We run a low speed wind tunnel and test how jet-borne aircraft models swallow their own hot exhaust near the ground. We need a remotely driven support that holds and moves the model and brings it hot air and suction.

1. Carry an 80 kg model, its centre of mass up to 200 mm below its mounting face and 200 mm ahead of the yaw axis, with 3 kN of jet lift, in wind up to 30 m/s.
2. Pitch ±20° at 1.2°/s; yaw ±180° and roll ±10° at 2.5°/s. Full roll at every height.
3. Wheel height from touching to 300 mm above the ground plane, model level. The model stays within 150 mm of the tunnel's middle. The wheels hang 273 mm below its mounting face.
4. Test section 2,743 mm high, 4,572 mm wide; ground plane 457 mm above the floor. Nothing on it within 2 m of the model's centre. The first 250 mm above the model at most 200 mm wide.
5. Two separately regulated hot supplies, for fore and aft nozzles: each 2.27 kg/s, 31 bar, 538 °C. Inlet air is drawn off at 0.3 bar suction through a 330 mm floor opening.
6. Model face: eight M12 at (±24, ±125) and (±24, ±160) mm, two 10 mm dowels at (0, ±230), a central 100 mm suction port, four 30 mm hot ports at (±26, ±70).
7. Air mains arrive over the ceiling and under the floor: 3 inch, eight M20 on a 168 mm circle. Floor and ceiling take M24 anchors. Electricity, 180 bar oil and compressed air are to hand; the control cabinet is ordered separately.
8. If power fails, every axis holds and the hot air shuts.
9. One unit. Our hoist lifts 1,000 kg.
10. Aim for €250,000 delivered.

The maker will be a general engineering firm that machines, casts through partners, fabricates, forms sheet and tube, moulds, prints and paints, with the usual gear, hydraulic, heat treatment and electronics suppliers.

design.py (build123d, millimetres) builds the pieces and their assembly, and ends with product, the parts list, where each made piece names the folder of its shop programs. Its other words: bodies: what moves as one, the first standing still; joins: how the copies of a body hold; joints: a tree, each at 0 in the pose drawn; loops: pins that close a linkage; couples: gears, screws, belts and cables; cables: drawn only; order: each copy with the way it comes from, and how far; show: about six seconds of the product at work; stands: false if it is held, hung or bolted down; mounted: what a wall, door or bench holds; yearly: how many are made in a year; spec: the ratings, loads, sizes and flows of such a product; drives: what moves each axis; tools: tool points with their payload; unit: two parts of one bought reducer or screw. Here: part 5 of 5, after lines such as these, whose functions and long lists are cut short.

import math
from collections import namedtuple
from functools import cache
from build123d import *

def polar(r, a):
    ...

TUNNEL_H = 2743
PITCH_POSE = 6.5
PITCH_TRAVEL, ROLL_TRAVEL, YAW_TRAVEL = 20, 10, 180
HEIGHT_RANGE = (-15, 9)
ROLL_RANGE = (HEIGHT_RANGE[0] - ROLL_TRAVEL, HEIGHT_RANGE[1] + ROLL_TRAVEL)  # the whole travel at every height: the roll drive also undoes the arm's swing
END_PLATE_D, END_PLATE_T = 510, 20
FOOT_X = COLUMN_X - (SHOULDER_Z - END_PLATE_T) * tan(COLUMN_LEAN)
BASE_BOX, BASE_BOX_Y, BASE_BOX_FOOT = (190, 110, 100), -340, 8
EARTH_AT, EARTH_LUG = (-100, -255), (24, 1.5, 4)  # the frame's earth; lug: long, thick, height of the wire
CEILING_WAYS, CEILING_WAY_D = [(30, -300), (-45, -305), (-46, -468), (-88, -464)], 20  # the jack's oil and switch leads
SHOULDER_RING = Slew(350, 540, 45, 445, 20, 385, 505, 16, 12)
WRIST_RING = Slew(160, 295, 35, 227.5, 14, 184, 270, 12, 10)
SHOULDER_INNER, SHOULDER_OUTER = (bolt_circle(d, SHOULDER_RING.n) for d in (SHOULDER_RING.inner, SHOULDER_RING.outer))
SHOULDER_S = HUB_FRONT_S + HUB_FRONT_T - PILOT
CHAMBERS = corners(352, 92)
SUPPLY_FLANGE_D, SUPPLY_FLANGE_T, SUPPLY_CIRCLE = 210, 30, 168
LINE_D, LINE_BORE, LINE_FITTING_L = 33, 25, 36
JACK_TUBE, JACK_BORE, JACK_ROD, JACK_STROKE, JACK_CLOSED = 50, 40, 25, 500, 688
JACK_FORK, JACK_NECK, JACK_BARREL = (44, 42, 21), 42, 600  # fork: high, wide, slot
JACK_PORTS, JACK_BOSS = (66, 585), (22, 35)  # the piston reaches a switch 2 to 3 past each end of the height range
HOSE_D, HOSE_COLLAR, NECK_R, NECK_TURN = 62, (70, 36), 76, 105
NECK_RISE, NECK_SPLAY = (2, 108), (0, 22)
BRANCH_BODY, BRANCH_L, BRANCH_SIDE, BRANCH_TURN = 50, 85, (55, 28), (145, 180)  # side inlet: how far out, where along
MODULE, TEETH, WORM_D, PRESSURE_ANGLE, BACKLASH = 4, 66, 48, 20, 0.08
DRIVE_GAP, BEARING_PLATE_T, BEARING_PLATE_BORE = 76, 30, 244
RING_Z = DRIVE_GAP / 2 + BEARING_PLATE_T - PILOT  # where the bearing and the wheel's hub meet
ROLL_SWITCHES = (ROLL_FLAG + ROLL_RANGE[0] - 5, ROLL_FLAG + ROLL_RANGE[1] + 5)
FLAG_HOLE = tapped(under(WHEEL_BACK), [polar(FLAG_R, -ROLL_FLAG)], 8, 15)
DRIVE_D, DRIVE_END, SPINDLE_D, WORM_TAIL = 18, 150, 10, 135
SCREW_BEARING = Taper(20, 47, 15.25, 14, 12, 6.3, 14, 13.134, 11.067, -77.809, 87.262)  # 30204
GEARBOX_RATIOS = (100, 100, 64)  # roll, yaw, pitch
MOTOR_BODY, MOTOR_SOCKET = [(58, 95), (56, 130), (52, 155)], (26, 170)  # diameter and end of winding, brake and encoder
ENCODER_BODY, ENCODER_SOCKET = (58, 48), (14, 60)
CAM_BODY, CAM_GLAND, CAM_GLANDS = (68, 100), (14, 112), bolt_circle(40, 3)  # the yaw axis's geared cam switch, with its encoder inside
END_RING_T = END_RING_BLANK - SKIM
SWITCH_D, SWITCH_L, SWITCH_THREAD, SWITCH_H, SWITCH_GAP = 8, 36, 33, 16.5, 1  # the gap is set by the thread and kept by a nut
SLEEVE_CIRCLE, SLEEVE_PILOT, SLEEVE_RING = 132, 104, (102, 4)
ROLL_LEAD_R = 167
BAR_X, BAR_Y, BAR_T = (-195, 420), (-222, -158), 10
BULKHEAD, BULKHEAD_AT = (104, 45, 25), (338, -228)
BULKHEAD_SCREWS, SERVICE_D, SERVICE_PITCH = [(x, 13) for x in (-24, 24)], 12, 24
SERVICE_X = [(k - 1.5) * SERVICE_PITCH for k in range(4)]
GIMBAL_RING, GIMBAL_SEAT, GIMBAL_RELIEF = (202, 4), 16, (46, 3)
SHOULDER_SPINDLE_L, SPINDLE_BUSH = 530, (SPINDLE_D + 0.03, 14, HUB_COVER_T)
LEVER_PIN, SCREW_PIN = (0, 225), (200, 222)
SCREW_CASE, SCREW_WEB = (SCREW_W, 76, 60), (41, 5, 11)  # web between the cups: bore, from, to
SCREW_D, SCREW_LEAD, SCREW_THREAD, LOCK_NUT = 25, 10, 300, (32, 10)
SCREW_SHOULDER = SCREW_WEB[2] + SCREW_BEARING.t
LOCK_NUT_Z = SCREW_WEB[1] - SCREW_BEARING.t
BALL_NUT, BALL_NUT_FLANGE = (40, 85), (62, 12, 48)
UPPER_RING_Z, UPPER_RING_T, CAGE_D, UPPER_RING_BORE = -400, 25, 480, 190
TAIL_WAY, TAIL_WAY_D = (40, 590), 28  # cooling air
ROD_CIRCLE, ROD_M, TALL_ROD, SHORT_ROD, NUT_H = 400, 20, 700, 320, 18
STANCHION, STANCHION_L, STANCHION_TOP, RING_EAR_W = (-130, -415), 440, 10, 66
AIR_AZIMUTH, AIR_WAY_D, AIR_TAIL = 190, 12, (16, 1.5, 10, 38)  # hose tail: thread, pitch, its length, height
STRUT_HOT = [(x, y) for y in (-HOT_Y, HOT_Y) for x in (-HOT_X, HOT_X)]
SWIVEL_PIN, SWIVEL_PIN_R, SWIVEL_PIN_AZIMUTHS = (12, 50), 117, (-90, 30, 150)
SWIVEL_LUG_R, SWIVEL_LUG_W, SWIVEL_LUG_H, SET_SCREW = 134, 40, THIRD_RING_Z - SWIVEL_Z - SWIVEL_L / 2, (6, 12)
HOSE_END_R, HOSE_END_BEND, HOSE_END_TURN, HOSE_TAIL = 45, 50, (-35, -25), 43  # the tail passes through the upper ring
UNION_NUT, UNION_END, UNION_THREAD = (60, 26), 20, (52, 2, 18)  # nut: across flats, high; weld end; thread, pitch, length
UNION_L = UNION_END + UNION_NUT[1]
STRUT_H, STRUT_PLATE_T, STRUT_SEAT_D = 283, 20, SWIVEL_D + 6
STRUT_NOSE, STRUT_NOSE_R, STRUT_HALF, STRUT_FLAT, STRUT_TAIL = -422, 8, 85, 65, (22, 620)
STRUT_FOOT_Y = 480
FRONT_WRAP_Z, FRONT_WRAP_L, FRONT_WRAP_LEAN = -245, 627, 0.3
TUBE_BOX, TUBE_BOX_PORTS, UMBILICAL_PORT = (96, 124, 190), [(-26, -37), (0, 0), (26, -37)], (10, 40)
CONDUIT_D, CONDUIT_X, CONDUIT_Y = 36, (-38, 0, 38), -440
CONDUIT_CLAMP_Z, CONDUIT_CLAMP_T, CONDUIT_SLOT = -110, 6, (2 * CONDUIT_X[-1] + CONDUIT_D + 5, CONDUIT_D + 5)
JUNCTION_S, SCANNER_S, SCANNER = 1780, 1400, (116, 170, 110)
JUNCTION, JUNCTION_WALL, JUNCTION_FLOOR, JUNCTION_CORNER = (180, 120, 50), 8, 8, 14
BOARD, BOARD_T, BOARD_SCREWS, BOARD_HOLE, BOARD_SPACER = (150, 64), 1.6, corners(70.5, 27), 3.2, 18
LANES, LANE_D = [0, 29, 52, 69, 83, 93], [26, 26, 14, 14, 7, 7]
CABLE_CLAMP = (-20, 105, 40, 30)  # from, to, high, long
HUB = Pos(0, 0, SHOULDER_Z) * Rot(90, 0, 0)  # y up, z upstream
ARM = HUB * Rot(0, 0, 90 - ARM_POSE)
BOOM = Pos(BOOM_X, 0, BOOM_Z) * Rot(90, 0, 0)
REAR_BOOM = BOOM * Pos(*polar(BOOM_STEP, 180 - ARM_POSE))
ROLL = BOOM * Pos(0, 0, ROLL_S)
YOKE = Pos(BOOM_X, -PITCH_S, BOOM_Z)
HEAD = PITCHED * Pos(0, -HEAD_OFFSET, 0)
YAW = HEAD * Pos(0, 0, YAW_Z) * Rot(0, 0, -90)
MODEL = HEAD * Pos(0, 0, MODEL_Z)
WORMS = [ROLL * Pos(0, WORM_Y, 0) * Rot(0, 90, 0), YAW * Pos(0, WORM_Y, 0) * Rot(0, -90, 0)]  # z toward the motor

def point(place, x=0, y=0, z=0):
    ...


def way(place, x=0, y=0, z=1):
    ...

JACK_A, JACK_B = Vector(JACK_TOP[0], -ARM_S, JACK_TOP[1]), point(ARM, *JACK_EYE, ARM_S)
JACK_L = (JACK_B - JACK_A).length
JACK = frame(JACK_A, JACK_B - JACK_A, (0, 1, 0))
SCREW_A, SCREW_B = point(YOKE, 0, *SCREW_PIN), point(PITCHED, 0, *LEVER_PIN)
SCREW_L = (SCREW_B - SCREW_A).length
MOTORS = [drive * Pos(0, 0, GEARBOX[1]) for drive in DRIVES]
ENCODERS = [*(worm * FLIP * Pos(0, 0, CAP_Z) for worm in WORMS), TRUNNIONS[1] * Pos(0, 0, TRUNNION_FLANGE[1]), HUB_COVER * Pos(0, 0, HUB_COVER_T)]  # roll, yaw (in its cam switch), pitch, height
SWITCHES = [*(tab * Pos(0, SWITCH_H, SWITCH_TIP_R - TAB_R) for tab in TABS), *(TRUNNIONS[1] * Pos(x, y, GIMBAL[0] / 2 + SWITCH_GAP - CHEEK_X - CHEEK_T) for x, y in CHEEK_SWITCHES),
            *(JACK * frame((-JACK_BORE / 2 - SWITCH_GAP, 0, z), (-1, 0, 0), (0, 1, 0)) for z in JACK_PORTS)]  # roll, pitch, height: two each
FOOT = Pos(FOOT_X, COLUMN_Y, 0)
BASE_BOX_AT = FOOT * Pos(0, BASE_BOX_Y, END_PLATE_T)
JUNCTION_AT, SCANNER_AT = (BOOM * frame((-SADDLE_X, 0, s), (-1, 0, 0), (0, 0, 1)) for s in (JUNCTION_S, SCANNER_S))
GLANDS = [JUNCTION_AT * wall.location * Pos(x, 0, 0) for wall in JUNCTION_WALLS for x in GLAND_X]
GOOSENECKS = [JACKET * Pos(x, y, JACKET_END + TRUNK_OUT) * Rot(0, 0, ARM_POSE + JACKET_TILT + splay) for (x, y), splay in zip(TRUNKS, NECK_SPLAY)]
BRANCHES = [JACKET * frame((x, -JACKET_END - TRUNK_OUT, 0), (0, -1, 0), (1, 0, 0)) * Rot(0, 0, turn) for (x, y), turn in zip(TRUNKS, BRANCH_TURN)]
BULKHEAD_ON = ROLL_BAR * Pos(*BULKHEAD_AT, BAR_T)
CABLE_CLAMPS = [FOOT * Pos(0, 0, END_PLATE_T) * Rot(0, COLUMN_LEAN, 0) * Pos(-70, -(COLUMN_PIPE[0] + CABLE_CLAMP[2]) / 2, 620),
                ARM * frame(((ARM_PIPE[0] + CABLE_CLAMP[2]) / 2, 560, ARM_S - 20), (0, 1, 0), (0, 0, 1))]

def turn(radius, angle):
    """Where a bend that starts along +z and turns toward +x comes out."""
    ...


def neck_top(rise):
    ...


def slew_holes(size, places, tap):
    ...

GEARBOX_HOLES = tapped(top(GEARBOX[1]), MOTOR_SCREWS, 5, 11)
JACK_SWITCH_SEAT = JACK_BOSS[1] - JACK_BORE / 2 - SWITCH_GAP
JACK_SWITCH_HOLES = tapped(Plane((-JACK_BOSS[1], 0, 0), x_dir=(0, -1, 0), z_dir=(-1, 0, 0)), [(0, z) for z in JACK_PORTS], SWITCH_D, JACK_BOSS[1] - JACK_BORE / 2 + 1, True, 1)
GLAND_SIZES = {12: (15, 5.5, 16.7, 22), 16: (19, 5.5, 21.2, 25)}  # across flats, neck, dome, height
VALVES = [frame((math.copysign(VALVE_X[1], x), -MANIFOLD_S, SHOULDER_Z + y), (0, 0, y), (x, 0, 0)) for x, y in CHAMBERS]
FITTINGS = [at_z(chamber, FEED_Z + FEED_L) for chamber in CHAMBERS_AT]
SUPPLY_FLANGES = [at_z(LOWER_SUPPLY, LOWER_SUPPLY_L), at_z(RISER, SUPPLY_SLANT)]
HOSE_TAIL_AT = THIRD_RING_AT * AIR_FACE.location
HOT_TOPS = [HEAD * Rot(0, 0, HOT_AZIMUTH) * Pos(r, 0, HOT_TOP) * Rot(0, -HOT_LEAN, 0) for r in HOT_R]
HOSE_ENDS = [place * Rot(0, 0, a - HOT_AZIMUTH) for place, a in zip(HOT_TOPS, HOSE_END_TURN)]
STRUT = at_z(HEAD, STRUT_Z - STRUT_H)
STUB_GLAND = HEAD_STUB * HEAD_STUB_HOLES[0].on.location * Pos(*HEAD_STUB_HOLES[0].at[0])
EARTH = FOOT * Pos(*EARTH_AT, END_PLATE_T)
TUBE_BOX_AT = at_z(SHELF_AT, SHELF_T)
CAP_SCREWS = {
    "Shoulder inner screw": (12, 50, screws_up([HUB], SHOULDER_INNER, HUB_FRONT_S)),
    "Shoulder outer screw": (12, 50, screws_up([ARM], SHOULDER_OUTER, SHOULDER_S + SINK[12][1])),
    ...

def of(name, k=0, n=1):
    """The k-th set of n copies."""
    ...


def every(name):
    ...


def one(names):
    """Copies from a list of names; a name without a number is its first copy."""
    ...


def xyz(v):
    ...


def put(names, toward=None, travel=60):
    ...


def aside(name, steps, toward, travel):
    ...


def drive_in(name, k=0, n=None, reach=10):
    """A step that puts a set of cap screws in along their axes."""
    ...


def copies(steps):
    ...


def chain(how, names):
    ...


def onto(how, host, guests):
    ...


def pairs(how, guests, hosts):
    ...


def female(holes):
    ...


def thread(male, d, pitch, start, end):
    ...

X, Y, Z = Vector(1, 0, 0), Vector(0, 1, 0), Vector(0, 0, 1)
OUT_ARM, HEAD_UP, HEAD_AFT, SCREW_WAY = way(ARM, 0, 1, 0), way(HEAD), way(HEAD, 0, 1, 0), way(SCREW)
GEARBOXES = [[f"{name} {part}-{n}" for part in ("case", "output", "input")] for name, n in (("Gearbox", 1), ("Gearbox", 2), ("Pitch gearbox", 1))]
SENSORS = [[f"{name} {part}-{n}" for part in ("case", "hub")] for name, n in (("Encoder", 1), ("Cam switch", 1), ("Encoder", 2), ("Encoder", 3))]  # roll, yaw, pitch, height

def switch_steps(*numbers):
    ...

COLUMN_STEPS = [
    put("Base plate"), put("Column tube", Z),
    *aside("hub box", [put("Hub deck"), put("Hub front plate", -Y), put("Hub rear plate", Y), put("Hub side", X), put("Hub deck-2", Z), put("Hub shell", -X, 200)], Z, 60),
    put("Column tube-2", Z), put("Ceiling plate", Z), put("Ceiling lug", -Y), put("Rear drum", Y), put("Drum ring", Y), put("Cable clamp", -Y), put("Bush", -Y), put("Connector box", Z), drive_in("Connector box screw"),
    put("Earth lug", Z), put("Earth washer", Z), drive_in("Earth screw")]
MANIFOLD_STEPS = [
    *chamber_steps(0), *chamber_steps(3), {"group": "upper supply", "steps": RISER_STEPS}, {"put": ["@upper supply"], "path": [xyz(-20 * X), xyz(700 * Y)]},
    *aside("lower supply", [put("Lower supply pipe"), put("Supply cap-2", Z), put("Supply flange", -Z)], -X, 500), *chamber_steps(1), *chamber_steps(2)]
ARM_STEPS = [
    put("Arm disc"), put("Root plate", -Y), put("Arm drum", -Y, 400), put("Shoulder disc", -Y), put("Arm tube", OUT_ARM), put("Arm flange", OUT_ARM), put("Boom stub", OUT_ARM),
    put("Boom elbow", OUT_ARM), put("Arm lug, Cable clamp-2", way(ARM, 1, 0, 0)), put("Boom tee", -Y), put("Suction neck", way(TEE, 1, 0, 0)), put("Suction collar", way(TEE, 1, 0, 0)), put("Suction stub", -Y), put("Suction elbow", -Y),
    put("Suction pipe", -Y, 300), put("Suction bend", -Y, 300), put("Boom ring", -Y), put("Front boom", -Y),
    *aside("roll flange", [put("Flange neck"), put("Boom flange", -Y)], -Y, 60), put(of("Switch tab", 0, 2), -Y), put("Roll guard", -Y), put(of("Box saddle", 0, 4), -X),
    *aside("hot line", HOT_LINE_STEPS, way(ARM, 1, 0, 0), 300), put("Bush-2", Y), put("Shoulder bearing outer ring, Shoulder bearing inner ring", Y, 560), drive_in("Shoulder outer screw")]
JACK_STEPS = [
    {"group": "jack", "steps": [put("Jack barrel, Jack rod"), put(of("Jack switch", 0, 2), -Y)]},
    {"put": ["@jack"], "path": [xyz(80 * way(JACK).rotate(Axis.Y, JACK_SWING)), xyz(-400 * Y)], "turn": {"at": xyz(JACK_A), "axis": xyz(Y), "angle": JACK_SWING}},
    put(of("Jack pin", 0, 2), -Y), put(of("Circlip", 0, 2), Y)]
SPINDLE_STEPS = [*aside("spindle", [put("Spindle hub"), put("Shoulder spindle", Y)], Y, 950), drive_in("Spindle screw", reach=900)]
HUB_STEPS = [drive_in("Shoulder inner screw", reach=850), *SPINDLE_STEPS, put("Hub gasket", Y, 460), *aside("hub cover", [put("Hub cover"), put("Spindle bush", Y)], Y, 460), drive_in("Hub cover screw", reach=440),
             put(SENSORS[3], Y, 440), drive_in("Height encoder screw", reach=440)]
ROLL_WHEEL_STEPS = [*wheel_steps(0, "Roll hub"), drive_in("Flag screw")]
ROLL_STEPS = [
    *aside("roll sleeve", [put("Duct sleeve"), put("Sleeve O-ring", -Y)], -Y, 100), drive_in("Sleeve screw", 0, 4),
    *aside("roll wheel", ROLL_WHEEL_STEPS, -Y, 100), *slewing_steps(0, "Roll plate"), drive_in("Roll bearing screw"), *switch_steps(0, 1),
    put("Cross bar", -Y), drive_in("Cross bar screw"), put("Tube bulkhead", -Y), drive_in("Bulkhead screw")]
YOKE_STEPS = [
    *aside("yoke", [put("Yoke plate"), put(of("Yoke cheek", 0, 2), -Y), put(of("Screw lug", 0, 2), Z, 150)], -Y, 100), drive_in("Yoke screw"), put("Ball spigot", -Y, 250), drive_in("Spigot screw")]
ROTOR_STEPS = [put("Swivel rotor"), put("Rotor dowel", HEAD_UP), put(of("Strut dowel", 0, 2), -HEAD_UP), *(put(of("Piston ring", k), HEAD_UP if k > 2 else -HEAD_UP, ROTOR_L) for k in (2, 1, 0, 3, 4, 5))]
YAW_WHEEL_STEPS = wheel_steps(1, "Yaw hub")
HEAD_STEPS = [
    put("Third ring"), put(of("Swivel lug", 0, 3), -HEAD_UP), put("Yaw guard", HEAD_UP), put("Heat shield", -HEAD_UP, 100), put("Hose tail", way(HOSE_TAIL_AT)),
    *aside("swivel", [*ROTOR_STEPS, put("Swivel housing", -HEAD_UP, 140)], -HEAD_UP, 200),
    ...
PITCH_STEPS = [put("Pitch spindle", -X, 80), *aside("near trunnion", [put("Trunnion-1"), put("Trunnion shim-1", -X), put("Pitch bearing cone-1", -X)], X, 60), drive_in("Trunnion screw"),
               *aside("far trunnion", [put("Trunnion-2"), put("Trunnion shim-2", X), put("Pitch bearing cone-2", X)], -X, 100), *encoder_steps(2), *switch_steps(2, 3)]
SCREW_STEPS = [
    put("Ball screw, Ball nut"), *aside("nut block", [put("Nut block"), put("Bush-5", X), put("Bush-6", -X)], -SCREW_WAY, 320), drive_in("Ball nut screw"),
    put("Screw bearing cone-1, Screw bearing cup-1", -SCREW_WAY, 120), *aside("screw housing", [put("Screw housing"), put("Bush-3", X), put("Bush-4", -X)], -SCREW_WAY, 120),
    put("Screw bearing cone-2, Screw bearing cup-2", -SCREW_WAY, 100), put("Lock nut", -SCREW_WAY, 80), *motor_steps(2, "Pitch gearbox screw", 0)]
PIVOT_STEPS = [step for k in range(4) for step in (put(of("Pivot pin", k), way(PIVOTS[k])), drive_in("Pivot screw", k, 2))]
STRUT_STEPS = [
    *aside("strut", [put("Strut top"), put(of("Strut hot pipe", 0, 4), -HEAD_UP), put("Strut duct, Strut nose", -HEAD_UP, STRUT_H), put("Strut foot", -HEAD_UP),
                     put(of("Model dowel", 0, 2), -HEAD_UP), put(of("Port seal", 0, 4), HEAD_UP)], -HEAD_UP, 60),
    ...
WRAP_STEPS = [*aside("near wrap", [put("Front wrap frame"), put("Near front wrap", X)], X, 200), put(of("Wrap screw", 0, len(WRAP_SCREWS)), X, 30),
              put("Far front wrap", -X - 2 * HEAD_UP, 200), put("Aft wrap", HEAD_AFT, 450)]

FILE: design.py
BOX_STEPS = [
    put("Junction box", -X), put("Scanner box", -X), drive_in("Box screw"), put(of("Box gland", 0, 5), Z), put(of("Box gland", 1, 5), -Z), put(of("Board spacer", 0, 4), -X), put("Limit board", -X),
    drive_in("Board screw"), put("Junction lid", -X), drive_in("Lid screw"), put("Ring edge guard", Z), put("Bar edge guard", Z)]
ORDER = [*COLUMN_STEPS, *aside("arm", ARM_STEPS, -Y, 600), *HUB_STEPS, *JACK_STEPS, *MANIFOLD_STEPS, *ROLL_STEPS, *YOKE_STEPS, *aside("head", HEAD_STEPS, -HEAD_AFT, 900), *PITCH_STEPS,
         *aside("pitch actuator", SCREW_STEPS, Z, 150), *PIVOT_STEPS, *STRUT_STEPS, *WRAP_STEPS, *BOX_STEPS]


def worm_body(k):
    return of("Worm", k) + of("Worm bearing cone", k, 2) + of("Key", k) + [GEARBOXES[k][1], SENSORS[k][1]]


BODIES = {
    "column": one("Base plate, Shoulder bearing inner ring"),
    "jack barrel": one("Jack barrel, Jack pin-1, Circlip-1, Jack switch-1, Jack switch-2"),
    "jack rod": one("Jack rod, Jack pin-2, Circlip-2"),
    "roll worm": worm_body(0),
    "yaw worm": worm_body(1),
    "pitch screw": one("Ball screw, Lock nut, Screw bearing cone-1, Screw bearing cone-2, Key-3, Pitch gearbox output"),
    **{f"{axis} rotor": of("Motor rotor", k) + [GEARBOXES[k][2]] for k, axis in enumerate(("roll", "yaw", "pitch"))},
    "pitch nut": one("Ball nut, Nut block, Bush-5, Bush-6") + every("Ball nut screw"),
}
for link, members in (
        ("strut", copies(STRUT_STEPS + ROTOR_STEPS + YAW_WHEEL_STEPS) + one("Wrist bearing inner ring-2") + every("Rotor screw") + every("Yaw inner screw")),
        ("yoke", copies(YOKE_STEPS + ROLL_WHEEL_STEPS + PIVOT_STEPS[:4] + switch_steps(2, 3)) + one("Wrist bearing inner ring, Encoder case-2") + of("Trunnion", 0, 2) + of("Trunnion shim", 0, 2)
         + every("Trunnion screw") + of("Encoder screw", 2, 4) + of("Pitch bearing cone", 0, 2)),
        ("head", copies(HEAD_STEPS + WRAP_STEPS + PIVOT_STEPS[4:]) + one("Pitch spindle, Encoder hub-2")),
        ("screw housing", copies(SCREW_STEPS)),
        ("arm", copies(ARM_STEPS + SPINDLE_STEPS + ROLL_STEPS + BOX_STEPS) + one("Encoder hub-3"))):
    taken = {name for body in BODIES.values() for name in body}
    BODIES[link] = [name for name in members if name not in taken]

JOINS = [
    *chain("weld", "Base plate, Column tube, Hub deck, Hub front plate, Hub deck-2, Column tube-2, Ceiling plate, Ceiling lug"),
    *onto("weld", "Hub rear plate", "Hub deck-1, Hub deck-2, Hub side, Hub shell, Rear drum"), *onto("weld", "Hub front plate", "Hub side, Hub shell"), *onto("weld", "Hub side", of("Hub deck", 0, 2)),
    *onto("weld", "Drum ring", ["Rear drum", *of("Feed jacket", 0, 4)]), *onto("weld", "Hub rear plate", of("Feed jacket", 0, 4)),
    *(join for k in range(4) for join in chain("weld", [f"{name}-{k + 1}" for name in ("Feed guide", "Feed jacket", "Feed anchor", "Feed pipe", "Chamber head", "Chamber tube", "Control valve")]
                                               + ["Upper supply pipe" if k < 2 else "Lower supply pipe"])),
    *pairs("weld", of("Chamber cap", 0, 4) + of("Line fitting", 0, 4), of("Chamber tube", 0, 4) + of("Feed pipe", 0, 4)), *onto("weld", "Upper supply pipe", "Supply cap, Supply flange-2"),
    *chain("weld", "Upper supply pipe, Riser disc, Riser cuff, Riser disc-2, Riser jacket, Riser disc-3"), *onto("weld", "Lower supply pipe", "Supply cap-2, Supply flange"),
    *chain("weld", "Arm disc, Arm drum, Shoulder disc, Root plate, Arm tube, Arm flange, Boom stub, Boom elbow, Boom tee, Boom ring, Front boom, Flange neck, Boom flange, Roll guard"),
    *pairs("press", "Shoulder spindle, Spindle bush", "Spindle hub, Hub cover"),
    *chain("weld", "Shoulder disc, Suction stub, Suction elbow, Suction pipe, Suction bend, Suction collar, Suction neck, Boom tee"), *onto("weld", "Arm disc", "Root plate"), *onto("weld", "Arm lug", "Arm flange, Boom stub"),
    *onto("weld", "Front boom", [*of("Box saddle", 0, 4), "Boom hanger"]), *onto("weld", "Boom flange", of("Switch tab", 0, 2)),
    *chain("weld", "Jacket disc, Jacket tube, Arm hanger, Jacket elbow half, Jacket disc-2, Jacket tube-2, Boom hanger"), *chain("weld", "Arm tube, Arm hanger, Jacket elbow half-2, Jacket disc-2"),
    *onto("weld", "Boom hanger", of("Trunk pipe", 0, 2)), *pairs("weld", ["Short gooseneck", "Tall gooseneck", *of("Line branch", 0, 2)], 2 * of("Trunk pipe", 0, 2)),
    *pairs("press", of("Bush", 0, 6), "Ceiling lug, Arm lug, Screw housing, Screw housing, Nut block, Nut block"), *pairs("snap", of("Circlip", 0, 2), of("Jack pin", 0, 2)),
    *pairs("press", of("Jack pin", 0, 2), "Jack barrel, Jack rod"), *onto("press", "Ball screw", of("Screw bearing cone", 0, 2)),
    *pairs("press", of("Sleeve O-ring", 0, 2) + ["Gimbal O-ring"], of("Duct sleeve", 0, 2) + ["Gimbal block"]),
    *pairs("press", [*of("Rim dowel", 0, 2), "Rotor dowel"], "Roll hub, Yaw hub, Swivel rotor"), *pairs("press", of("Shaft seal", 0, 4), of("Worm cap", 0, 4)),
    *(join for k in range(2) for join in onto("press", of("Worm housing", k), of("Housing dowel", k, 4)) + onto("press", of("Worm", k), of("Worm bearing cone", k, 2))),
    *pairs("clamp", [hub for case, output, hub in GEARBOXES], of("Motor rotor", 0, 3)), *pairs("clamp", [output for case, output, hub in GEARBOXES], "Worm-1, Worm-2, Ball screw"),
    *pairs("clamp", [hub for case, hub in SENSORS], "Worm-1, Worm-2, Pitch spindle, Shoulder spindle"),
    *onto("weld", "Yoke plate", of("Yoke cheek", 0, 2) + of("Screw lug", 0, 2)), *pairs("press", of("Pitch bearing cone", 0, 2), of("Trunnion", 0, 2)),
    *onto("glue", "Gimbal block", "Pitch spindle"), *onto("press", "Conduit clamp", "Conduit grommet"),
    *pairs("glue", "Ring edge guard, Bar edge guard", "Boom ring, Cross bar"),
    *pairs("weld", of("Cable clamp", 0, 2), "Column tube, Arm tube"),
    *chain("weld", "Wrap shelf, Wrap spine, Upper ring, Head stub, Head elbow, Gimbal block"), *onto("weld", "Gimbal block", of("Pitch lever", 0, 2)), *onto("weld", "Upper ring", "Aft wrap frame"),
    *onto("weld", "Third ring", ["Yaw guard", *of("Swivel lug", 0, 3)]), *onto("glue", "Third ring", "Heat shield"),  # refractory cement
    *onto("weld", "Fore hot pipe", "Port flange-1, Pipe union-1"), *onto("weld", "Aft hot pipe", "Port flange-2, Pipe union-2"),
    *onto("snap", "Swivel rotor", of("Piston ring", 0, 6)), *onto("press", "Swivel rotor", of("Strut dowel", 0, 2)),
    *pairs("glue", "Near front wrap, Far front wrap, Aft wrap", "Front wrap frame, Wrap spine, Aft wrap frame"),
    *onto("weld", "Strut top", ["Strut duct", *of("Strut hot pipe", 0, 4), "Strut nose"]), *onto("weld", "Strut foot", "Strut duct, Strut nose"),
    *onto("press", "Strut foot", of("Model dowel", 0, 2)), *onto("glue", "Model airframe", "Model radome, Model canopy"), *onto("press", "Model airframe", of("Model nose wheel", 0, 2) + of("Model main wheel", 0, 2))]

PAINT, BRIGHT, BLACK = "#7f8c96 paint", "stainless steel", "blackened steel"  # on hot pieces the paint is a silicone one for 600 C
GREY, SHEATH, BRAID = "#7f8c96 plastic", "black rubber", "#a09880 paint"
MILD, S355, ALLOY, STAINLESS, ALUMINIUM = "mild steel S235", "structural steel S355", "alloy steel 42CrMo4", "stainless steel 304", "aluminium 6061-T6"
MADE = [
    (MILD, PAINT, "Base plate, Ceiling plate, Column tube, Hub deck, Hub front plate, Hub rear plate, Hub side, Hub shell, Rear drum, Drum ring, Hub cover, Arm disc, Arm drum, Shoulder disc, "
                  "Root plate, Arm tube, Arm flange, Boom stub, Boom ring, Front boom, Flange neck, Suction stub, Suction pipe, Suction collar, Suction neck, Box saddle, Boom flange, Roll plate, Cross bar, Switch tab, "
                  "Gimbal block, Head stub, Upper ring, Lower ring, Third ring, Cover spacer, Duct cover, Wrap spine, Front wrap frame, Wrap shelf, Aft wrap frame, Conduit clamp"),
    (MILD, "#3a4046 paint", "Roll guard, Yaw guard"),
    (S355, PAINT, "Ceiling lug, Arm lug, Screw lug, Pitch lever, Yoke cheek, Screw housing, Nut block, Post, Swivel lug"),
    (S355, BLACK, "Roll hub, Yaw hub, Spindle hub"),
    (STAINLESS, PAINT, "Chamber tube, Chamber cap, Chamber head, Upper supply pipe, Lower supply pipe, Supply cap, Supply flange, Riser disc, Riser jacket, Trunk pipe, Jacket tube, Jacket disc, Arm hanger, Boom hanger, "
                       "Feed jacket, Feed anchor, Feed guide, Swivel housing, Strut foot, Strut top, Strut duct, Strut hot pipe, Strut nose, Near fairing, Far fairing"),
    (STAINLESS, BRIGHT, "Feed pipe, Yoke plate, Swivel rotor, Port flange, Fore hot pipe, Aft hot pipe, Model shim"),
    (ALLOY, BLACK, "Jack pin, Trunnion, Pivot pin, Pitch spindle"),
    (ALUMINIUM, PAINT, "Worm housing, Worm cap, Tube bulkhead, Junction box"),
    ("PC", "clear", "Junction lid"),
    (ALUMINIUM, "aluminium", "Duct sleeve, Ball spigot"),
    ("felt", PAINT, "Near front wrap, Far front wrap, Aft wrap"),  # glass fibre felt, cemented to its frame
    ("rubber FKM", "black rubber", "Hub gasket"),
    ("FR4", "green plastic", "Limit board")]


def bought(name, material="steel", finish="steel", grams=None, **more):
    return {"bought": name, "material": material, "finish": finish, **({"grams": grams} if grams else {}), **more}


def unit(name, finish, **parts):
    """The parts of one bought unit, each with its grams."""
    return {part.replace("_", " "): bought(name, "steel", finish, grams) for part, grams in parts.items()}


def prop(name, finish, grams):
    return bought("9.2 % model of the 279-3 fighter, " + name, "aluminium", finish, grams, prop=True)


HOT_SCREWS = ("Rotor screw", "Port screw", "Strut screw", "Model screw")
PIECES = {
    **{name: {"folder": name.lower().replace(" ", "_"), "material": material, "finish": finish} for material, finish, names in MADE for name in names.split(", ")},
    # All screws are locked against the jets' noise: the cold ones by compound, the hot ones, of A-286, by wire that is not drawn
    **{name: {"bought": f"ISO4762 M{m}x{length}", **({"material": "stainless steel"} if name in HOT_SCREWS else {})} for name, (m, length, places) in CAP_SCREWS.items()},
    **unit("bolted crossed roller slewing bearing 350 x 540 x 45, sealed, static 473 kN", "steel", Shoulder_bearing_inner_ring=19800, Shoulder_bearing_outer_ring=23400),
    **unit("bolted crossed roller bearing 160 x 295 x 35, counterbored, sealed, static 173 kN", "steel", Wrist_bearing_inner_ring=4854, Wrist_bearing_outer_ring=6546),
    **unit("taper roller bearing 30206, 30 x 62 x 17.25", "steel", Worm_bearing_cone=150, Worm_bearing_cup=80),
    **unit("taper roller bearing 32006, 30 x 55 x 17", "steel", Pitch_bearing_cone=120, Pitch_bearing_cup=50),
    **unit("taper roller bearing 30204, 20 x 47 x 15.25", "steel", Screw_bearing_cone=80, Screw_bearing_cup=45),
    **unit("hydraulic cylinder 40/25 x 500, double acting, clevis ends, lock valves, 180 bar", PAINT, Jack_barrel=4400, Jack_rod=2900),
    **unit("planetary gearbox 100:1, size 70, keyed hollow output with clamp ring, 65 N m, 104 N m for short times", PAINT, Gearbox_case=1700, Gearbox_output=160, Gearbox_input=200),
    **unit("planetary gearbox 64:1, size 70, keyed hollow output with clamp ring, 65 N m", PAINT, Pitch_gearbox_case=1700, Pitch_gearbox_output=160, Pitch_gearbox_input=200),
    "Worm": bought("duplex worm shaft, module 4, one start, right hand, 16MnCr5 case hardened to 60 HRC, flanks and journals ground, machined ends"),
    "Worm wheel": bought("throated duplex worm wheel rim, module 4, 66 teeth, centres 156, centrifugally cast CuSn12Ni, matched to its worm, holes and slot to drawing", "bronze", "bronze", threads=female(FLAG_HOLE)),
    **unit("AC servo motor 200 W, 0.64 N m, 3000 rpm, 230 V, with resolver and 24 V spring brake 1.3 N m", "black paint", Motor_stator=1100, Motor_rotor=400),
    **unit("absolute multi-turn encoder 58 mm, 10 mm hollow shaft with clamp ring, spring stator coupling behind its flange, SSI, 24 V", "black paint", Encoder_case=330, Encoder_hub=50),
    **unit("geared cam limit switch 100:1, two positively opening contacts, with absolute multi-turn SSI encoder, 10 mm hollow shaft with clamp ring, 24 V", "black paint", Cam_switch_case=850, Cam_switch_hub=50),
    **unit("ball screw and nut 25 x 10, 300 thread, machined ends, 29 kN", "steel", Ball_screw=1380, Ball_nut=560),
    "Lock nut": bought("lock nut M20 x 1, slotted, with locking insert", grams=40, threads=[thread(False, SCREW_BEARING.bore, 1, 0, LOCK_NUT[1])]),
    "Limit switch": bought("inductive proximity switch M8 x 1, PNP, normally closed, 24 V", "stainless steel", BRIGHT, 15, threads=[thread(True, SWITCH_D, 1, 0, SWITCH_THREAD)]),
    "Switch nut": {"bought": f"ISO4035 M{SWITCH_D}x1"},
    "Jack switch": bought("pressure-proof inductive switch M8 x 1 with seal, 500 bar, PNP, normally closed, 24 V", "stainless steel", BRIGHT, 20, threads=[thread(True, SWITCH_D, 1, 0, JACK_SWITCH_SEAT)]),
    "Grease nipple": bought("grease nipple DIN 71412 A M6", grams=3, threads=[thread(True, 6, 1, 0, -5.5)]),
    "Earth lug": bought("ring cable lug DIN 46234 8-10", "copper", "tin", 4),
    "Earth washer": bought("toothed lock washer DIN 6798 A 8.4", "spring steel", grams=1),  # drawn pressed flat, without its teeth
    "Worm shim": bought("shim rings DIN 988 50 x 62, chosen for the backlash and for no end play", grams=24),
    "Trunnion shim": bought("shim rings DIN 988 30 x 42, chosen for no end play", grams=5),
    "Heat shield": bought("ceramic fibre ring gasket 260 x 166 x 6, 1260 C", "ceramic felt", "white", 40),
    "Hose tail": bought("hose tail 19, taper thread M16 x 1.5", STAINLESS, BRIGHT, 55, threads=[thread(True, *AIR_TAIL[:2], 0, -AIR_TAIL[2])]),
    "Shoulder spindle": bought(f"ground shaft {SPINDLE_D} h6 x {SHOULDER_SPINDLE_L}, hardened, ends chamfered"),
    "Spindle bush": bought("sintered bronze bush 10 x 14 x 10, oil filled", "bronze", "bronze", 5),
    "Bush": bought("cast bronze bush 20 x 25 x 20 with graphite plugs", "bronze", "bronze", 24),
    "Key": bought("parallel key DIN6885 A 6 x 6 x 28", grams=8),
    "Circlip": bought("shaft circlip DIN 471 20 x 1.2", "spring steel", BLACK, 1, flexible=True),
    "Shaft seal": bought("shaft seal 25 x 47 x 7", "rubber FKM", "black rubber", 12),
    "Sleeve O-ring": {"bought": "ORING {}x{}".format(*SLEEVE_RING), "material": "rubber FKM"},
    "Gimbal O-ring": {"bought": "ORING {}x{}".format(*GIMBAL_RING), "material": "rubber FKM"},
    "Piston ring": bought("piston ring 212 x 7 x 3 with gas-tight lapped joint, cobalt alloy, 650 C", "cobalt alloy", BRIGHT, 115, flexible=True),
    "Port seal": bought("die-formed graphite ring 32 x 40 x 3.7, oxidation inhibited, 650 C", "graphite", "black", 3),
    "Flange seal": bought("die-formed graphite ring 41 x 48 x 3.7, oxidation inhibited, 650 C", "graphite", "black", 3),
    "Pipe seal": bought("die-formed graphite ring 35 x 43 x 8, oxidation inhibited, 650 C", "graphite", "black", 6),
    "Housing dowel": {"bought": "ISO2338 10x40"},
    "Rim dowel": {"bought": "ISO2338 10x30"},
    "Rotor dowel": {"bought": "ISO2338 12x30", "material": "stainless steel"},
    "Strut dowel": {"bought": "ISO2338 10x30", "material": "stainless steel"},
    "Model dowel": {"bought": "ISO2338 10x30"},
    "Swivel pin": {"bought": "ISO2338 {}x{}".format(*SWIVEL_PIN), "material": "stainless steel"},
    "Pin set screw": {"bought": "ISO4026 M{}x{}".format(*SET_SCREW)},
    "Wrap screw": {"bought": "ISO7380 M5x10", "material": "stainless steel", "finish": PAINT},
    "Fairing screw": {"bought": "ISO7380 M5x10", "material": "stainless steel", "finish": PAINT},
    "Tall rod": {"bought": f"ROD M{ROD_M}x{TALL_ROD}", "finish": BLACK},
    "Short rod": {"bought": f"ROD M{ROD_M}x{SHORT_ROD}", "finish": BLACK},
    "Stanchion": {"bought": f"ROD M{ROD_M}x{STANCHION_L}", "finish": BLACK},
    "Rod nut": {"bought": f"ISO4032 M{ROD_M}", "finish": PAINT},
    "Box gland": {"bought": "GLAND M12"},
    "Umbilical gland": {"bought": "GLAND M16"},
    "Board spacer": bought("spacer sleeve 3.2 x 6 x 18", "aluminium", "aluminium", 1),
    "Cable clamp": bought("weld-on six-way cable clamp with rubber lining", MILD, PAINT, 400),
    "Conduit grommet": bought("oblong edge grommet 117 x 41", "rubber EPDM", GREY, 12),
    "Ring edge guard": bought("rubber edge guard for 40 plate, 117 long", "rubber EPDM", "black rubber", 28),
    "Bar edge guard": bought("rubber edge guard for 10 plate, 104 long", "rubber EPDM", "black rubber", 13),
    "Boom elbow": bought("butt-weld elbow 12 inch, 90 degrees, short radius, ASME B16.9", MILD, PAINT),
    "Boom tee": bought("butt-weld reducing tee 12 x 8 inch, ASME B16.9", MILD, PAINT),
    "Suction elbow": bought("butt-weld elbow 8 inch, 90 degrees, long radius, ASME B16.9", MILD, PAINT),
    "Suction bend": bought("butt-weld bend 8 inch, 15 degrees, 3D, ASME B16.9", MILD, PAINT),
    "Head elbow": bought("butt-weld elbow 8 inch, 90 degrees, short radius, ASME B16.9", MILD, PAINT),
    "Jacket elbow half": bought("pressed half of a 90 degree lagging elbow, 254", STAINLESS, PAINT),
    "Short gooseneck": bought("weld-on gooseneck end for 2 inch metal hose, short", STAINLESS, "#4a463f paint"),
    "Tall gooseneck": bought("weld-on gooseneck end for 2 inch metal hose, tall", STAINLESS, "#4a463f paint"),
    "Hose end": bought("reducing elbow end for 2 inch metal hose, with bulkhead tail M52 x 2", STAINLESS, BRIGHT, threads=[thread(True, *UNION_THREAD[:2], -HOSE_TAIL, -HOSE_TAIL - UNION_THREAD[2])]),
    "Pipe union": bought("weld cone for 45 tube with union nut M52 x 2, metal seat", STAINLESS, BRIGHT, threads=[thread(False, *UNION_THREAD[:2], UNION_L, UNION_L - UNION_THREAD[2])]),
    "Riser cuff": bought("pressed 25 degree lagging elbow, 219", STAINLESS, PAINT),
    "Line branch": bought("weld-on branch, 2 inch to two DN 25 hoses", STAINLESS, PAINT),
    "Line fitting": bought("weld-on union for a DN 25 metal hose", STAINLESS, BRIGHT),
    "Control valve": bought("globe control valve 1.5 inch, full port, Cv 35, class 600, weld ends, diaphragm actuator and positioner, fails shut, 600 C", STAINLESS, PAINT, 32000),  # one piece, drawn open
    "Bellows": bought("metal bellows DN 200 with end rings", STAINLESS, PAINT),  # it is fitted 5 short, and its spring presses the rings on their plates; drawn as fitted
    "Riser insulation": bought("ceramic fibre pipe section 216 x 89, 96 kg/m3", "ceramic felt", "white", 2700),
    "Cuff insulation": bought("ceramic fibre elbow section 216 x 89, 25 degrees, 96 kg/m3", "ceramic felt", "white", 340),
    "Feed insulation": bought("ceramic fibre pipe section 134 x 42, 96 kg/m3", "ceramic felt", "white", 990),
    "Trunk insulation": bought("ceramic fibre pipe section 251 x 600, 96 kg/m3", "ceramic felt", "white", 2500),
    "Inner bend insulation": bought("ceramic fibre elbow section 251, inner half, 96 kg/m3", "ceramic felt", "white", 700),
    "Outer bend insulation": bought("ceramic fibre elbow section 251, outer half, 96 kg/m3", "ceramic felt", "white", 1000),
    "Connector box": bought("connector box IP65 with keyed sockets and oil couplings", "aluminium", PAINT, 2400),
    "Scanner box": bought("pressure and temperature scanner, 24 V", "aluminium", PAINT, 2200),
    "Tube box": bought("quick disconnect box for pressure tubes and thermocouples", "aluminium", "aluminium", 1800),
    "Model airframe": prop("airframe", "white paint", 52000),
    "Model radome": prop("radome", "black paint", 250),
    "Model canopy": prop("canopy", "grey paint", 600),
    "Model nose wheel": prop("nose wheel", "black paint", 90),
    "Model main wheel": prop("main wheel", "black paint", 130),
}
for name, threads in {
        "Shoulder bearing inner ring": female(slew_holes(SHOULDER_RING, SHOULDER_INNER, True)),
        "Gearbox case": female(GEARBOX_HOLES),
        "Pitch gearbox case": female(GEARBOX_HOLES),
        "Jack barrel": female(JACK_SWITCH_HOLES),
        "Ball screw": [thread(True, SCREW_D, SCREW_LEAD, SCREW_SHOULDER, SCREW_SHOULDER + SCREW_THREAD), thread(True, SCREW_BEARING.bore, 1, 6 - SCREW_CASE[2] / 2, LOCK_NUT_Z + 2)],
        "Ball nut": [thread(False, SCREW_D, SCREW_LEAD, BALL_NUT_FLANGE[1] - BALL_NUT[1], BALL_NUT_FLANGE[1])]}.items():
    PIECES[name]["threads"] = threads
PIECES["Jack rod"]["finish"] = "chrome"


def hinge(name, on, moves, at, axis, travel=None):
    return {"name": name, "type": "hinge", "on": on, "moves": moves, "at": xyz(at), "axis": xyz(axis), **({"range": list(travel)} if travel else {})}


def slide(name, on, moves, at, axis, travel):
    return {"name": name, "type": "slide", "on": on, "moves": moves, "at": xyz(at), "axis": xyz(axis), "range": [round(end, 1) for end in travel]}


PITCH_RANGE = (-PITCH_TRAVEL - PITCH_POSE, PITCH_TRAVEL - PITCH_POSE)
NUT_TRAVEL = [(point(YOKE * Rot(-PITCH_POSE - a, 0, 0), 0, *LEVER_PIN) - SCREW_A).length - SCREW_L for a in PITCH_RANGE[::-1]]
JACK_TRAVEL = (JACK_CLOSED - JACK_L, JACK_CLOSED + JACK_STROKE - JACK_L)


def stop(body, place, at=(0, 0, 0), toward=None):
    """A point of a cable on a body, with its direction where that is set."""
    return body, point(place, *at), toward and way(place, *toward)


def socket(body, place, z=0):
    return stop(body, place, (0, 0, z), (0, 0, -1))


def outlet(body, place, z=0):
    return stop(body, place, (0, 0, z), (0, 0, 1))


def via(body, place, *points):
    return [stop(body, place, at) for at in points]


def cable(d, finish, *stops):
    """Where no direction is set, the cable runs on the circle through a point and its neighbours."""
    through = []
    for k, (body, at, toward) in enumerate(stops):
        if not toward:
            before, after = at - stops[k - 1][1], stops[k + 1][1] - at
            toward = (before / before.length**2 + after / after.length**2).normalized()
        through.append([body, xyz(at), xyz(toward)])
    return {"d": d, "finish": finish, "through": through}


WORLD = Location()


def up_the_arm(k):
    """From the connector box up the column, slack round the shoulder drum, and out along the arm."""
    lane = LANES[k]
    lower, upper = ([outlet(body, clamp * Pos(lane, 0, 0), z) for z in (0, CABLE_CLAMP[3])] for body, clamp in zip(("column", "arm"), CABLE_CLAMPS))
    return [outlet("column", BASE_BOX_AT * Pos(lane - 75, 0, 0), BASE_BOX[2]), *lower, *via("arm", HUB, (175, -290, 290 + lane), (305, 0, 325 + lane), (150, 275, 335 + lane)), *upper,
            *via("arm", ARM, (245 + lane / 3, 930, 422 + lane / 2))]


def over_the_boom(k):
    lane = LANES[k] - LANES[3]
    return [*up_the_arm(k), *via("arm", ARM, (225, 1330, 520 + lane)), *via("arm", REAR_BOOM, (70 - lane, 180, 830), (30 - lane, 200, 1215))]


def beside_the_boom(k):
    lane = LANES[k]
    return [*up_the_arm(k), *via("arm", ARM, (235 - lane / 3, 1180, 500 + lane)), *via("arm", BOOM, (185 + lane / 3, 125 - lane, 800), (200 + lane / 3, 95 - lane, 1170))]


def into_box(k):
    return [socket("arm", GLANDS[k], GLAND_SIZES[12][3] + 4), socket("arm", GLANDS[k], (BOARD[1] - JUNCTION[1]) / 2 - 2)]


def from_switch(body, k):
    return outlet(body, SWITCHES[k], SWITCH_L)


def into_ceiling(k):
    return [outlet("column", FOOT * Pos(*CEILING_WAYS[k]), z) for z in (TUNNEL_H - END_PLATE_T, TUNNEL_H - 1)]


def hose_start(k):
    return outlet("arm", GOOSENECKS[k] * neck_top(NECK_RISE[k]) * turn(NECK_R, NECK_TURN), HOSE_COLLAR[1])


def hose_end(k):
    return socket("head", HOSE_ENDS[k] * turn(HOSE_END_R, HOSE_END_BEND), HOSE_COLLAR[1])


def side_inlet(k):
    return stop("arm", BRANCHES[k], (BRANCH_SIDE[0], 0, BRANCH_SIDE[1]), (-1, 0, 0))


def conduit(k):
    x = CONDUIT_X[k]
    return cable(CONDUIT_D, GREY, outlet("head", TUBE_BOX_AT * Pos(*TUBE_BOX_PORTS[k]), TUBE_BOX[2]), *(outlet("head", HEAD * Pos(x, CONDUIT_Y, 0), z) for z in (FRONT_WRAP_Z, CONDUIT_CLAMP_Z + CONDUIT_CLAMP_T)),
                 *via("head", HEAD, (x - 15, -275, 150)), *via("yoke", BOOM, (x - 55, 300, 2490)), *via("arm", BOOM, (x - 150, 290, 1720)), stop("arm", SCANNER_AT, (-x, SCANNER[1] / 2, 55), (0, -1, 0)))


def service_tube(k):
    x = SERVICE_X[k]
    return cable(SERVICE_D, GREY, *(stop("arm", BULKHEAD_ON, (x, y, BULKHEAD[2] / 2), (0, 1, 0)) for y in (-BULKHEAD[1] / 2, BULKHEAD[1] / 2, BAR_Y[1] - BULKHEAD_AT[1] + 5)),
                 *via("arm", BOOM, (BULKHEAD_AT[0] + x + 8, -15, 2110), (215 + x / 3, 105, 1860 - x), (0, 172, 1690 - x)), stop("arm", SCANNER_AT, (SCANNER[0] / 2, 55, 55 + x), (-1, 0, 0)))

def roll_switch_lead(k, *points):
    hole = ROLL * Pos(*polar(ROLL_LEAD_R, ROLL_SWITCHES[k]))
    return cable(4, SHEATH, from_switch("arm", k), *(socket("arm", hole, -DRIVE_GAP / 2 - z) for z in (-4, END_RING_T)), *via("arm", BOOM, *points), *into_box(k))


def cam_switch_lead(k, d):
    """The encoder's lead and the two contacts', side by side round the head's far side."""
    x, y = CAM_GLANDS[k]
    run = [(-205, -275, -700), (-268, -150, -700), (-245, 170, -560), (-195, 520, -440), (-185, 760, -400)]
    return cable(d, SHEATH, outlet("head", ENCODERS[1] * Pos(x, y), CAM_GLAND[1]), *via("head", HEAD, *((a, b, c + 0.6 * x + 0.4 * y) for a, b, c in run)),
                 *via("arm", BOOM, (-175, -330, 1660 + 28 * k)), *into_box(5 + k))


def valve_lead(k):
    side, upper = math.copysign(1, CHAMBERS[k][0]), CHAMBERS[k][1] > 0
    down = [(side * 150, 890, 1750), (side * 130, 890, 800)] * upper
    return cable(10, SHEATH, stop("column", VALVES[k], (-26, 0, 560), (-1, 0, 0)), *via("column", WORLD, *down, (side * 130, 690, 330 + 30 * upper), (FOOT_X + side * 270, 85, 60 + 15 * upper), (FOOT_X + side * 220, -215, 65 + 15 * upper)),
                 stop("column", BASE_BOX_AT, (side * BASE_BOX[0] / 2, -20, 35 + 15 * upper), (-side, 0, 0)))


# Electrics. The cabinet (three servo drives, safety relay, 24 V supply, oil pump, stop button) stands outside the test section.
#   230 V 3-phase from each servo drive, behind its own 6 A breaker, 1.6 A rated: roll, pitch and yaw motor, each by one hybrid cable of 1.5 mm2 with earth core, resolver pairs and the brake's pair.
#     The drives limit the peak. Roll and yaw, 2.2 A: 83 N m at the gearbox, 2400 at the wheel. Pitch, 1.85 A: 25 kN in the screw, of 29, and in its bearing, of 28.
#     The controller takes only those sets of height, pitch and roll in which the model clears the ground plane.
#   Earth: the frame by its own lug on the base plate; arm, screw housing and head through their motors' earth cores.
#   24 V 1 A from the safety relay: three spring brakes, 0.3 A each. The stop button and the limit switches cut the drives, drop the brakes and shut oil and air valves.
#     The yaw limits are cams that turn 0.66 times as far as the strut: one contact is open from +183 degrees on, the other from -183 on, and both are closed between.
#   24 V 0.6 A from the supply, by the signal trunk to the limit board and its fuse: roll, pitch and yaw encoder (SSI, 0.1 A each), four limit switches and the two cam contacts, each on a keyed plug.
#   24 V 0.3 A: scanner, by its own cable. 24 V 0.15 A: height encoder from the connector box, and the jack's two switches through the ceiling plate.
#   4 to 20 mA and instrument air from the cabinet: the positioners of the four air valves, each by its own bundle of a pair and a tube; they shut without either.
#   Oil, 180 bar, 1.8 l/min: the jack, by two hoses through the ceiling plate; its lock valves hold it without pressure.
#   Hot air, 31 bar: the upper supply feeds the aft nozzles and the lower one the fore nozzles, each by two valves and a trunk of its own.
#     All six metal hoses have smooth liners. Each way passes its heater's 2.27 kg/s; a pair of this model's nozzles takes 1.4 at a pressure ratio of 4.
#   Cooling air, 2 bar, 50 g/s: by its hose to the third ring.
CABLES = [
    # yaw motor and cooling air: the two loops under the boom
    cable(26, GREY, *beside_the_boom(0), *via("arm", BOOM, (300, -130, 1400), (215, -335, 1620)), *via("head", HEAD, (70, 830, -255), (-130, 690, -400), (-165, 590, -620)), socket("head", MOTORS[1], MOTOR_SOCKET[1])),
    cable(26, GREY, *beside_the_boom(1), *via("arm", BOOM, (262, -150, 1410), (205, -300, 1680)), *via("head", HEAD, (110, 730, -250)),
          *(socket("head", HEAD * Pos(*TAIL_WAY), UPPER_RING_Z + z) for z in (UPPER_RING_T, 0)), *via("head", HEAD, (-30, 500, -660)), socket("head", HOSE_TAIL_AT, AIR_TAIL[3])),
    # roll and pitch motor, scanner, signal trunk
    cable(14, GREY, *up_the_arm(2), *via("arm", ARM, (245, 1200, 545)), *via("arm", BOOM, (160, 150, 800), (165, 145, 1170), (150, 150, 1500), (200, 0, 1760), (450, -150, 1960)), socket("arm", MOTORS[0], MOTOR_SOCKET[1])),
    cable(14, GREY, *over_the_boom(3), *via("arm", BOOM, (-45, 275, 1520)), socket("screw housing", MOTORS[2], MOTOR_SOCKET[1])),
    cable(7, SHEATH, *over_the_boom(4), *via("arm", BOOM, (-95, 190, 1420), (-150, 175, 1700)), *into_box(2)),
    cable(7, SHEATH, *over_the_boom(5), *via("arm", BOOM, (-150, 215, 1262), (-186, 90, 1275)), stop("arm", SCANNER_AT, (-SCANNER[0] / 2, 55, 40), (1, 0, 0))),
    # encoders
    cable(7, SHEATH, outlet("arm", ENCODERS[0], ENCODER_SOCKET[1]), *via("arm", BOOM, (-215, -160, 2040), (-190, -150, 1870)), *into_box(8)),
    cam_switch_lead(0, 7),
    cable(7, SHEATH, outlet("yoke", ENCODERS[2], ENCODER_SOCKET[1]), *via("yoke", BOOM, (-280, 20, 2310)), *via("arm", BOOM, (-260, 170, 1980)), *into_box(4)),
    cable(7, SHEATH, outlet("column", ENCODERS[3], ENCODER_SOCKET[1]), *via("column", WORLD, (-60, 640, 1290), (-90, 735, 1080), (-120, 520, 760), (-245, 85, 380), (-250, -190, 130)),
          stop("column", BASE_BOX_AT, (-BASE_BOX[0] / 2, 0, 65), (1, 0, 0))),
    # limit switches
    roll_switch_lead(0, (30, 146, 1950), (-100, 125, 1770)),
    roll_switch_lead(1, (-105, 125, 1930), (-160, 132, 1785)),
    cam_switch_lead(1, 4),
    cam_switch_lead(2, 4),
    cable(4, SHEATH, from_switch("yoke", 2), *via("yoke", BOOM, (-205, 70, 2270)), *via("arm", BOOM, (-235, 185, 1960)), *into_box(3)),
    cable(4, SHEATH, from_switch("yoke", 3), *via("yoke", BOOM, (-215, -55, 2275)), *via("arm", BOOM, (-280, -130, 2010), (-215, -140, 1875)), *into_box(9)),
    cable(4, SHEATH, from_switch("jack barrel", 4), *via("jack barrel", JACK, (-88, -22, 72)), *into_ceiling(2)),
    cable(4, SHEATH, from_switch("jack barrel", 5), *via("jack barrel", JACK, (-78, 0, 555), (-34, -6, 420), (-36, -8, 190)), *into_ceiling(3)),
    # the air valves' positioners
    *(valve_lead(k) for k in range(4)),
    # earth
    cable(5, "#9bbf30 plastic", stop("column", EARTH, (EARTH_LUG[0], 0, EARTH_LUG[2]), (1, 0, 0)), *via("column", EARTH, (85, 5, 25)), stop("column", BASE_BOX_AT, (20, BASE_BOX[1] / 2, 45), (0, -1, 0))),
    # oil
    cable(12, SHEATH, stop("jack barrel", JACK, (JACK_BOSS[1], 0, JACK_PORTS[0]), (1, 0, 0)), *via("jack barrel", JACK, (105, 28, 40)), *into_ceiling(0)),
    cable(12, SHEATH, stop("jack barrel", JACK, (JACK_BOSS[1], 0, JACK_PORTS[1]), (1, 0, 0)), *via("jack barrel", JACK, (88, 0, 515), (125, 5, 160)), *into_ceiling(1)),
    # hot air: four metal hoses from the chambers to the trunk pipes, two braided hoses to the head
    cable(LINE_D, BRIGHT, outlet("column", FITTINGS[0], LINE_FITTING_L), *via("column", HUB, (385, 100, 420)), *via("arm", HUB, (250, 180, 620)), socket("arm", BRANCHES[0], BRANCH_L)),
    cable(LINE_D, BRIGHT, outlet("column", FITTINGS[3], LINE_FITTING_L), *via("column", HUB, (375, -85, 420)), *via("arm", HUB, (240, 15, 620)), socket("arm", BRANCHES[1], BRANCH_L)),
    cable(LINE_D, GREY, outlet("column", FITTINGS[1], LINE_FITTING_L), *via("arm", ARM, (-185, 425, 425), (-140, 445, 620), (145, 225, 735)), side_inlet(0)),
    cable(LINE_D, GREY, outlet("column", FITTINGS[2], LINE_FITTING_L), *via("arm", ARM, (-230, 360, 520)), side_inlet(1)),
    cable(HOSE_D, BRAID, hose_start(0), *via("arm", BOOM, (415, 250, 1950)), *via("head", HEAD, (300, 260, -60)), hose_end(1)),
    cable(HOSE_D, BRAID, hose_start(1), *via("arm", BOOM, (285, 255, 2020)), *via("head", HEAD, (285, 195, 20)), hose_end(0)),
    # pressure tubes and thermocouples: model to tube box, three conduits on to the scanner, and the scanner's four service tubes
    cable(8, SHEATH, outlet("head", TUBE_BOX_AT * Pos(*UMBILICAL_PORT), TUBE_BOX[2]), outlet("head", HEAD * Pos(10, -410, 0), FRONT_WRAP_Z), *via("head", HEAD, (10, -340, -200)),
          socket("head", STUB_GLAND, GLAND_SIZES[16][3] + 4), socket("head", STUB_GLAND, -12), socket("head", HEAD, UPPER_RING_Z), socket("strut", MODEL, 0), socket("strut", MODEL, -88)),
    *(conduit(k) for k in range(3)),
    *(service_tube(k) for k in range(4)),
    # two pressure tubes at the strut's trailing edge
    *(cable(8, GREY, stop("strut", STRUT, (x, STRUT_TAIL[1], STRUT_H - STRUT_PLATE_T / 2), (0, 1, 0)), *via("strut", STRUT, (x, 700 + 2 * x, 190), (x, 570, 85)),
            stop("strut", STRUT, (x, STRUT_FOOT_Y - 30, STRUT_PLATE_T), (0, 0, -1))) for x in (-10, 10))]

product = {
    "name": "Wind tunnel model support manipulator",
    "yearly": 1,
    "pieces": PIECES,
    "bodies": BODIES,
    "joins": JOINS,
    "joints": [
        hinge("height", "column", "arm", point(HUB, z=SHOULDER_S + SHOULDER_RING.b / 2), Y, HEIGHT_RANGE),
        hinge("roll", "arm", "yoke", point(ROLL, z=RING_Z + WRIST_RING.b / 2), -Y, ROLL_RANGE),
        hinge("pitch", "yoke", "head", YOKE.position, -X, PITCH_RANGE),
        hinge("yaw", "head", "strut", point(YAW, z=RING_Z + WRIST_RING.b / 2), HEAD_UP, (-YAW_TRAVEL, YAW_TRAVEL)),
        hinge("jack swing", "column", "jack barrel", JACK_A, Y),
        slide("jack stroke", "jack barrel", "jack rod", point(JACK, z=JACK_BARREL), way(JACK), JACK_TRAVEL),
        hinge("screw swing", "yoke", "screw housing", SCREW_A, X),
        slide("nut travel", "screw housing", "pitch nut", SCREW_B, SCREW_WAY, NUT_TRAVEL),
        hinge("roll worm", "arm", "roll worm", WORMS[0].position, way(WORMS[0])),
        hinge("yaw worm", "head", "yaw worm", WORMS[1].position, way(WORMS[1])),
        hinge("pitch screw", "screw housing", "pitch screw", SCREW_A, SCREW_WAY),
        *(hinge(f"{axis} rotor", link, f"{axis} rotor", motor.position, way(motor)) for axis, link, motor in zip(("roll", "yaw", "pitch"), ("arm", "head", "screw housing"), MOTORS))],
    "loops": [{"between": ["jack rod", "arm"], "at": xyz(JACK_B), "axis": xyz(Y)}, {"between": ["pitch nut", "head"], "at": xyz(SCREW_B), "axis": xyz(X)}],
    "couples": [
        {"follows": "roll worm", "drive": "roll", "ratio": -TEETH, "between": ["Worm-1", "Worm wheel-1"]},
        {"follows": "yaw worm", "drive": "yaw", "ratio": TEETH, "between": ["Worm-2", "Worm wheel-2"]},
        {"follows": "pitch screw", "drive": "nut travel", "ratio": -360 / SCREW_LEAD, "between": ["Ball screw-1", "Ball nut-1"], "unit": True},
        *({"follows": f"{axis} rotor", "drive": shaft_joint, "ratio": sense * GEARBOX_RATIOS[k], "between": [GEARBOXES[k][2], GEARBOXES[k][1]], "unit": True}
          for k, (axis, shaft_joint, sense) in enumerate((("roll", "roll worm", 1), ("yaw", "yaw worm", 1), ("pitch", "pitch screw", -1))))],
    "drives": [
        {"joint": "height", "by": ["Jack barrel-1", "Jack rod-1"], "rated": 14000, "peak": 15000, "speed": 1.2, "brake": True},
        # 0.64 N m x 100 x 0.94 gives 60 N m at a worm, x 66 x 0.44 at a wheel; x 64 x 0.94 gives 38 N m and 21.8 kN at the screw
        {"joint": "roll", "by": ["Motor stator-1", "Motor rotor-1"], "rated": 1700, "peak": 2400, "speed": 2.5, "brake": True},
        {"joint": "pitch", "by": ["Motor stator-3", "Motor rotor-3"], "rated": 4000, "peak": 5000, "speed": 1.2, "brake": True},
        {"joint": "yaw", "by": ["Motor stator-2", "Motor rotor-2"], "rated": 1700, "peak": 2400, "speed": 2.5, "brake": True}],
    "tools": [{"on": "Strut foot-1", "at": xyz(point(STRUT, 0, -200)), "payload_kg": 80}],
    "cables": CABLES,  # hoses and tubes stand among them, drawn without their bores, and the ties that hold leads to the nearest tube are left out
    "order": ORDER,
    "show": [
        {"move": {"pitch": -PITCH_POSE}, "seconds": 0.8},
        {"move": {"height": -13, "roll": -13}, "seconds": 1.4},
        {"move": {"yaw": 180}, "seconds": 1.6},
        {"move": {"height": 6, "roll": 6, "pitch": 12, "yaw": -40}, "seconds": 1.8},
        {"move": {"height": 0, "roll": 0, "pitch": 0, "yaw": 0}, "seconds": 1}],
    "stands": False,
    # Both supply flanges are bolted to the tunnel's air mains, whose loops take 14 of growth. The upper main, over the ceiling, also steadies the riser.
    "mounted": ["Base plate-1", "Ceiling plate-1", "Supply flange-1"],
    "spec": {"grams": 1600000,
             "mates": [[flange, f"PCD {SUPPLY_CIRCLE}"] for flange in of("Supply flange", 0, 2)],
             "loads": [{"on": "Strut foot-1", "newtons": 3000, "way": xyz(HEAD_UP), "at": xyz(STRUT.position)}],  # the lift of the model's jets
             "flows": [*({"of": "air", "bar": 31, "in": xyz(point(SUPPLY_FLANGES[k < 2], z=SUPPLY_FLANGE_T / 2)), "out": xyz(point(FITTINGS[k], z=LINE_FITTING_L - 4)), "bore": 23} for k in range(4)),
                       *({"of": "air", "bar": 31, "in": xyz(point(HOT_TOPS[k // 2], z=-20)), "out": xyz(point(STRUT, *STRUT_HOT[k], STRUT_PLATE_T / 2)), "bore": 20} for k in range(4)),
                       {"of": "air", "bar": 0.3, "in": xyz(point(STRUT, z=STRUT_PLATE_T / 2)), "out": xyz(point(FOOT, z=3)), "bore": 60}]},  # the hot supplies before and behind the hoses, and the suction
}
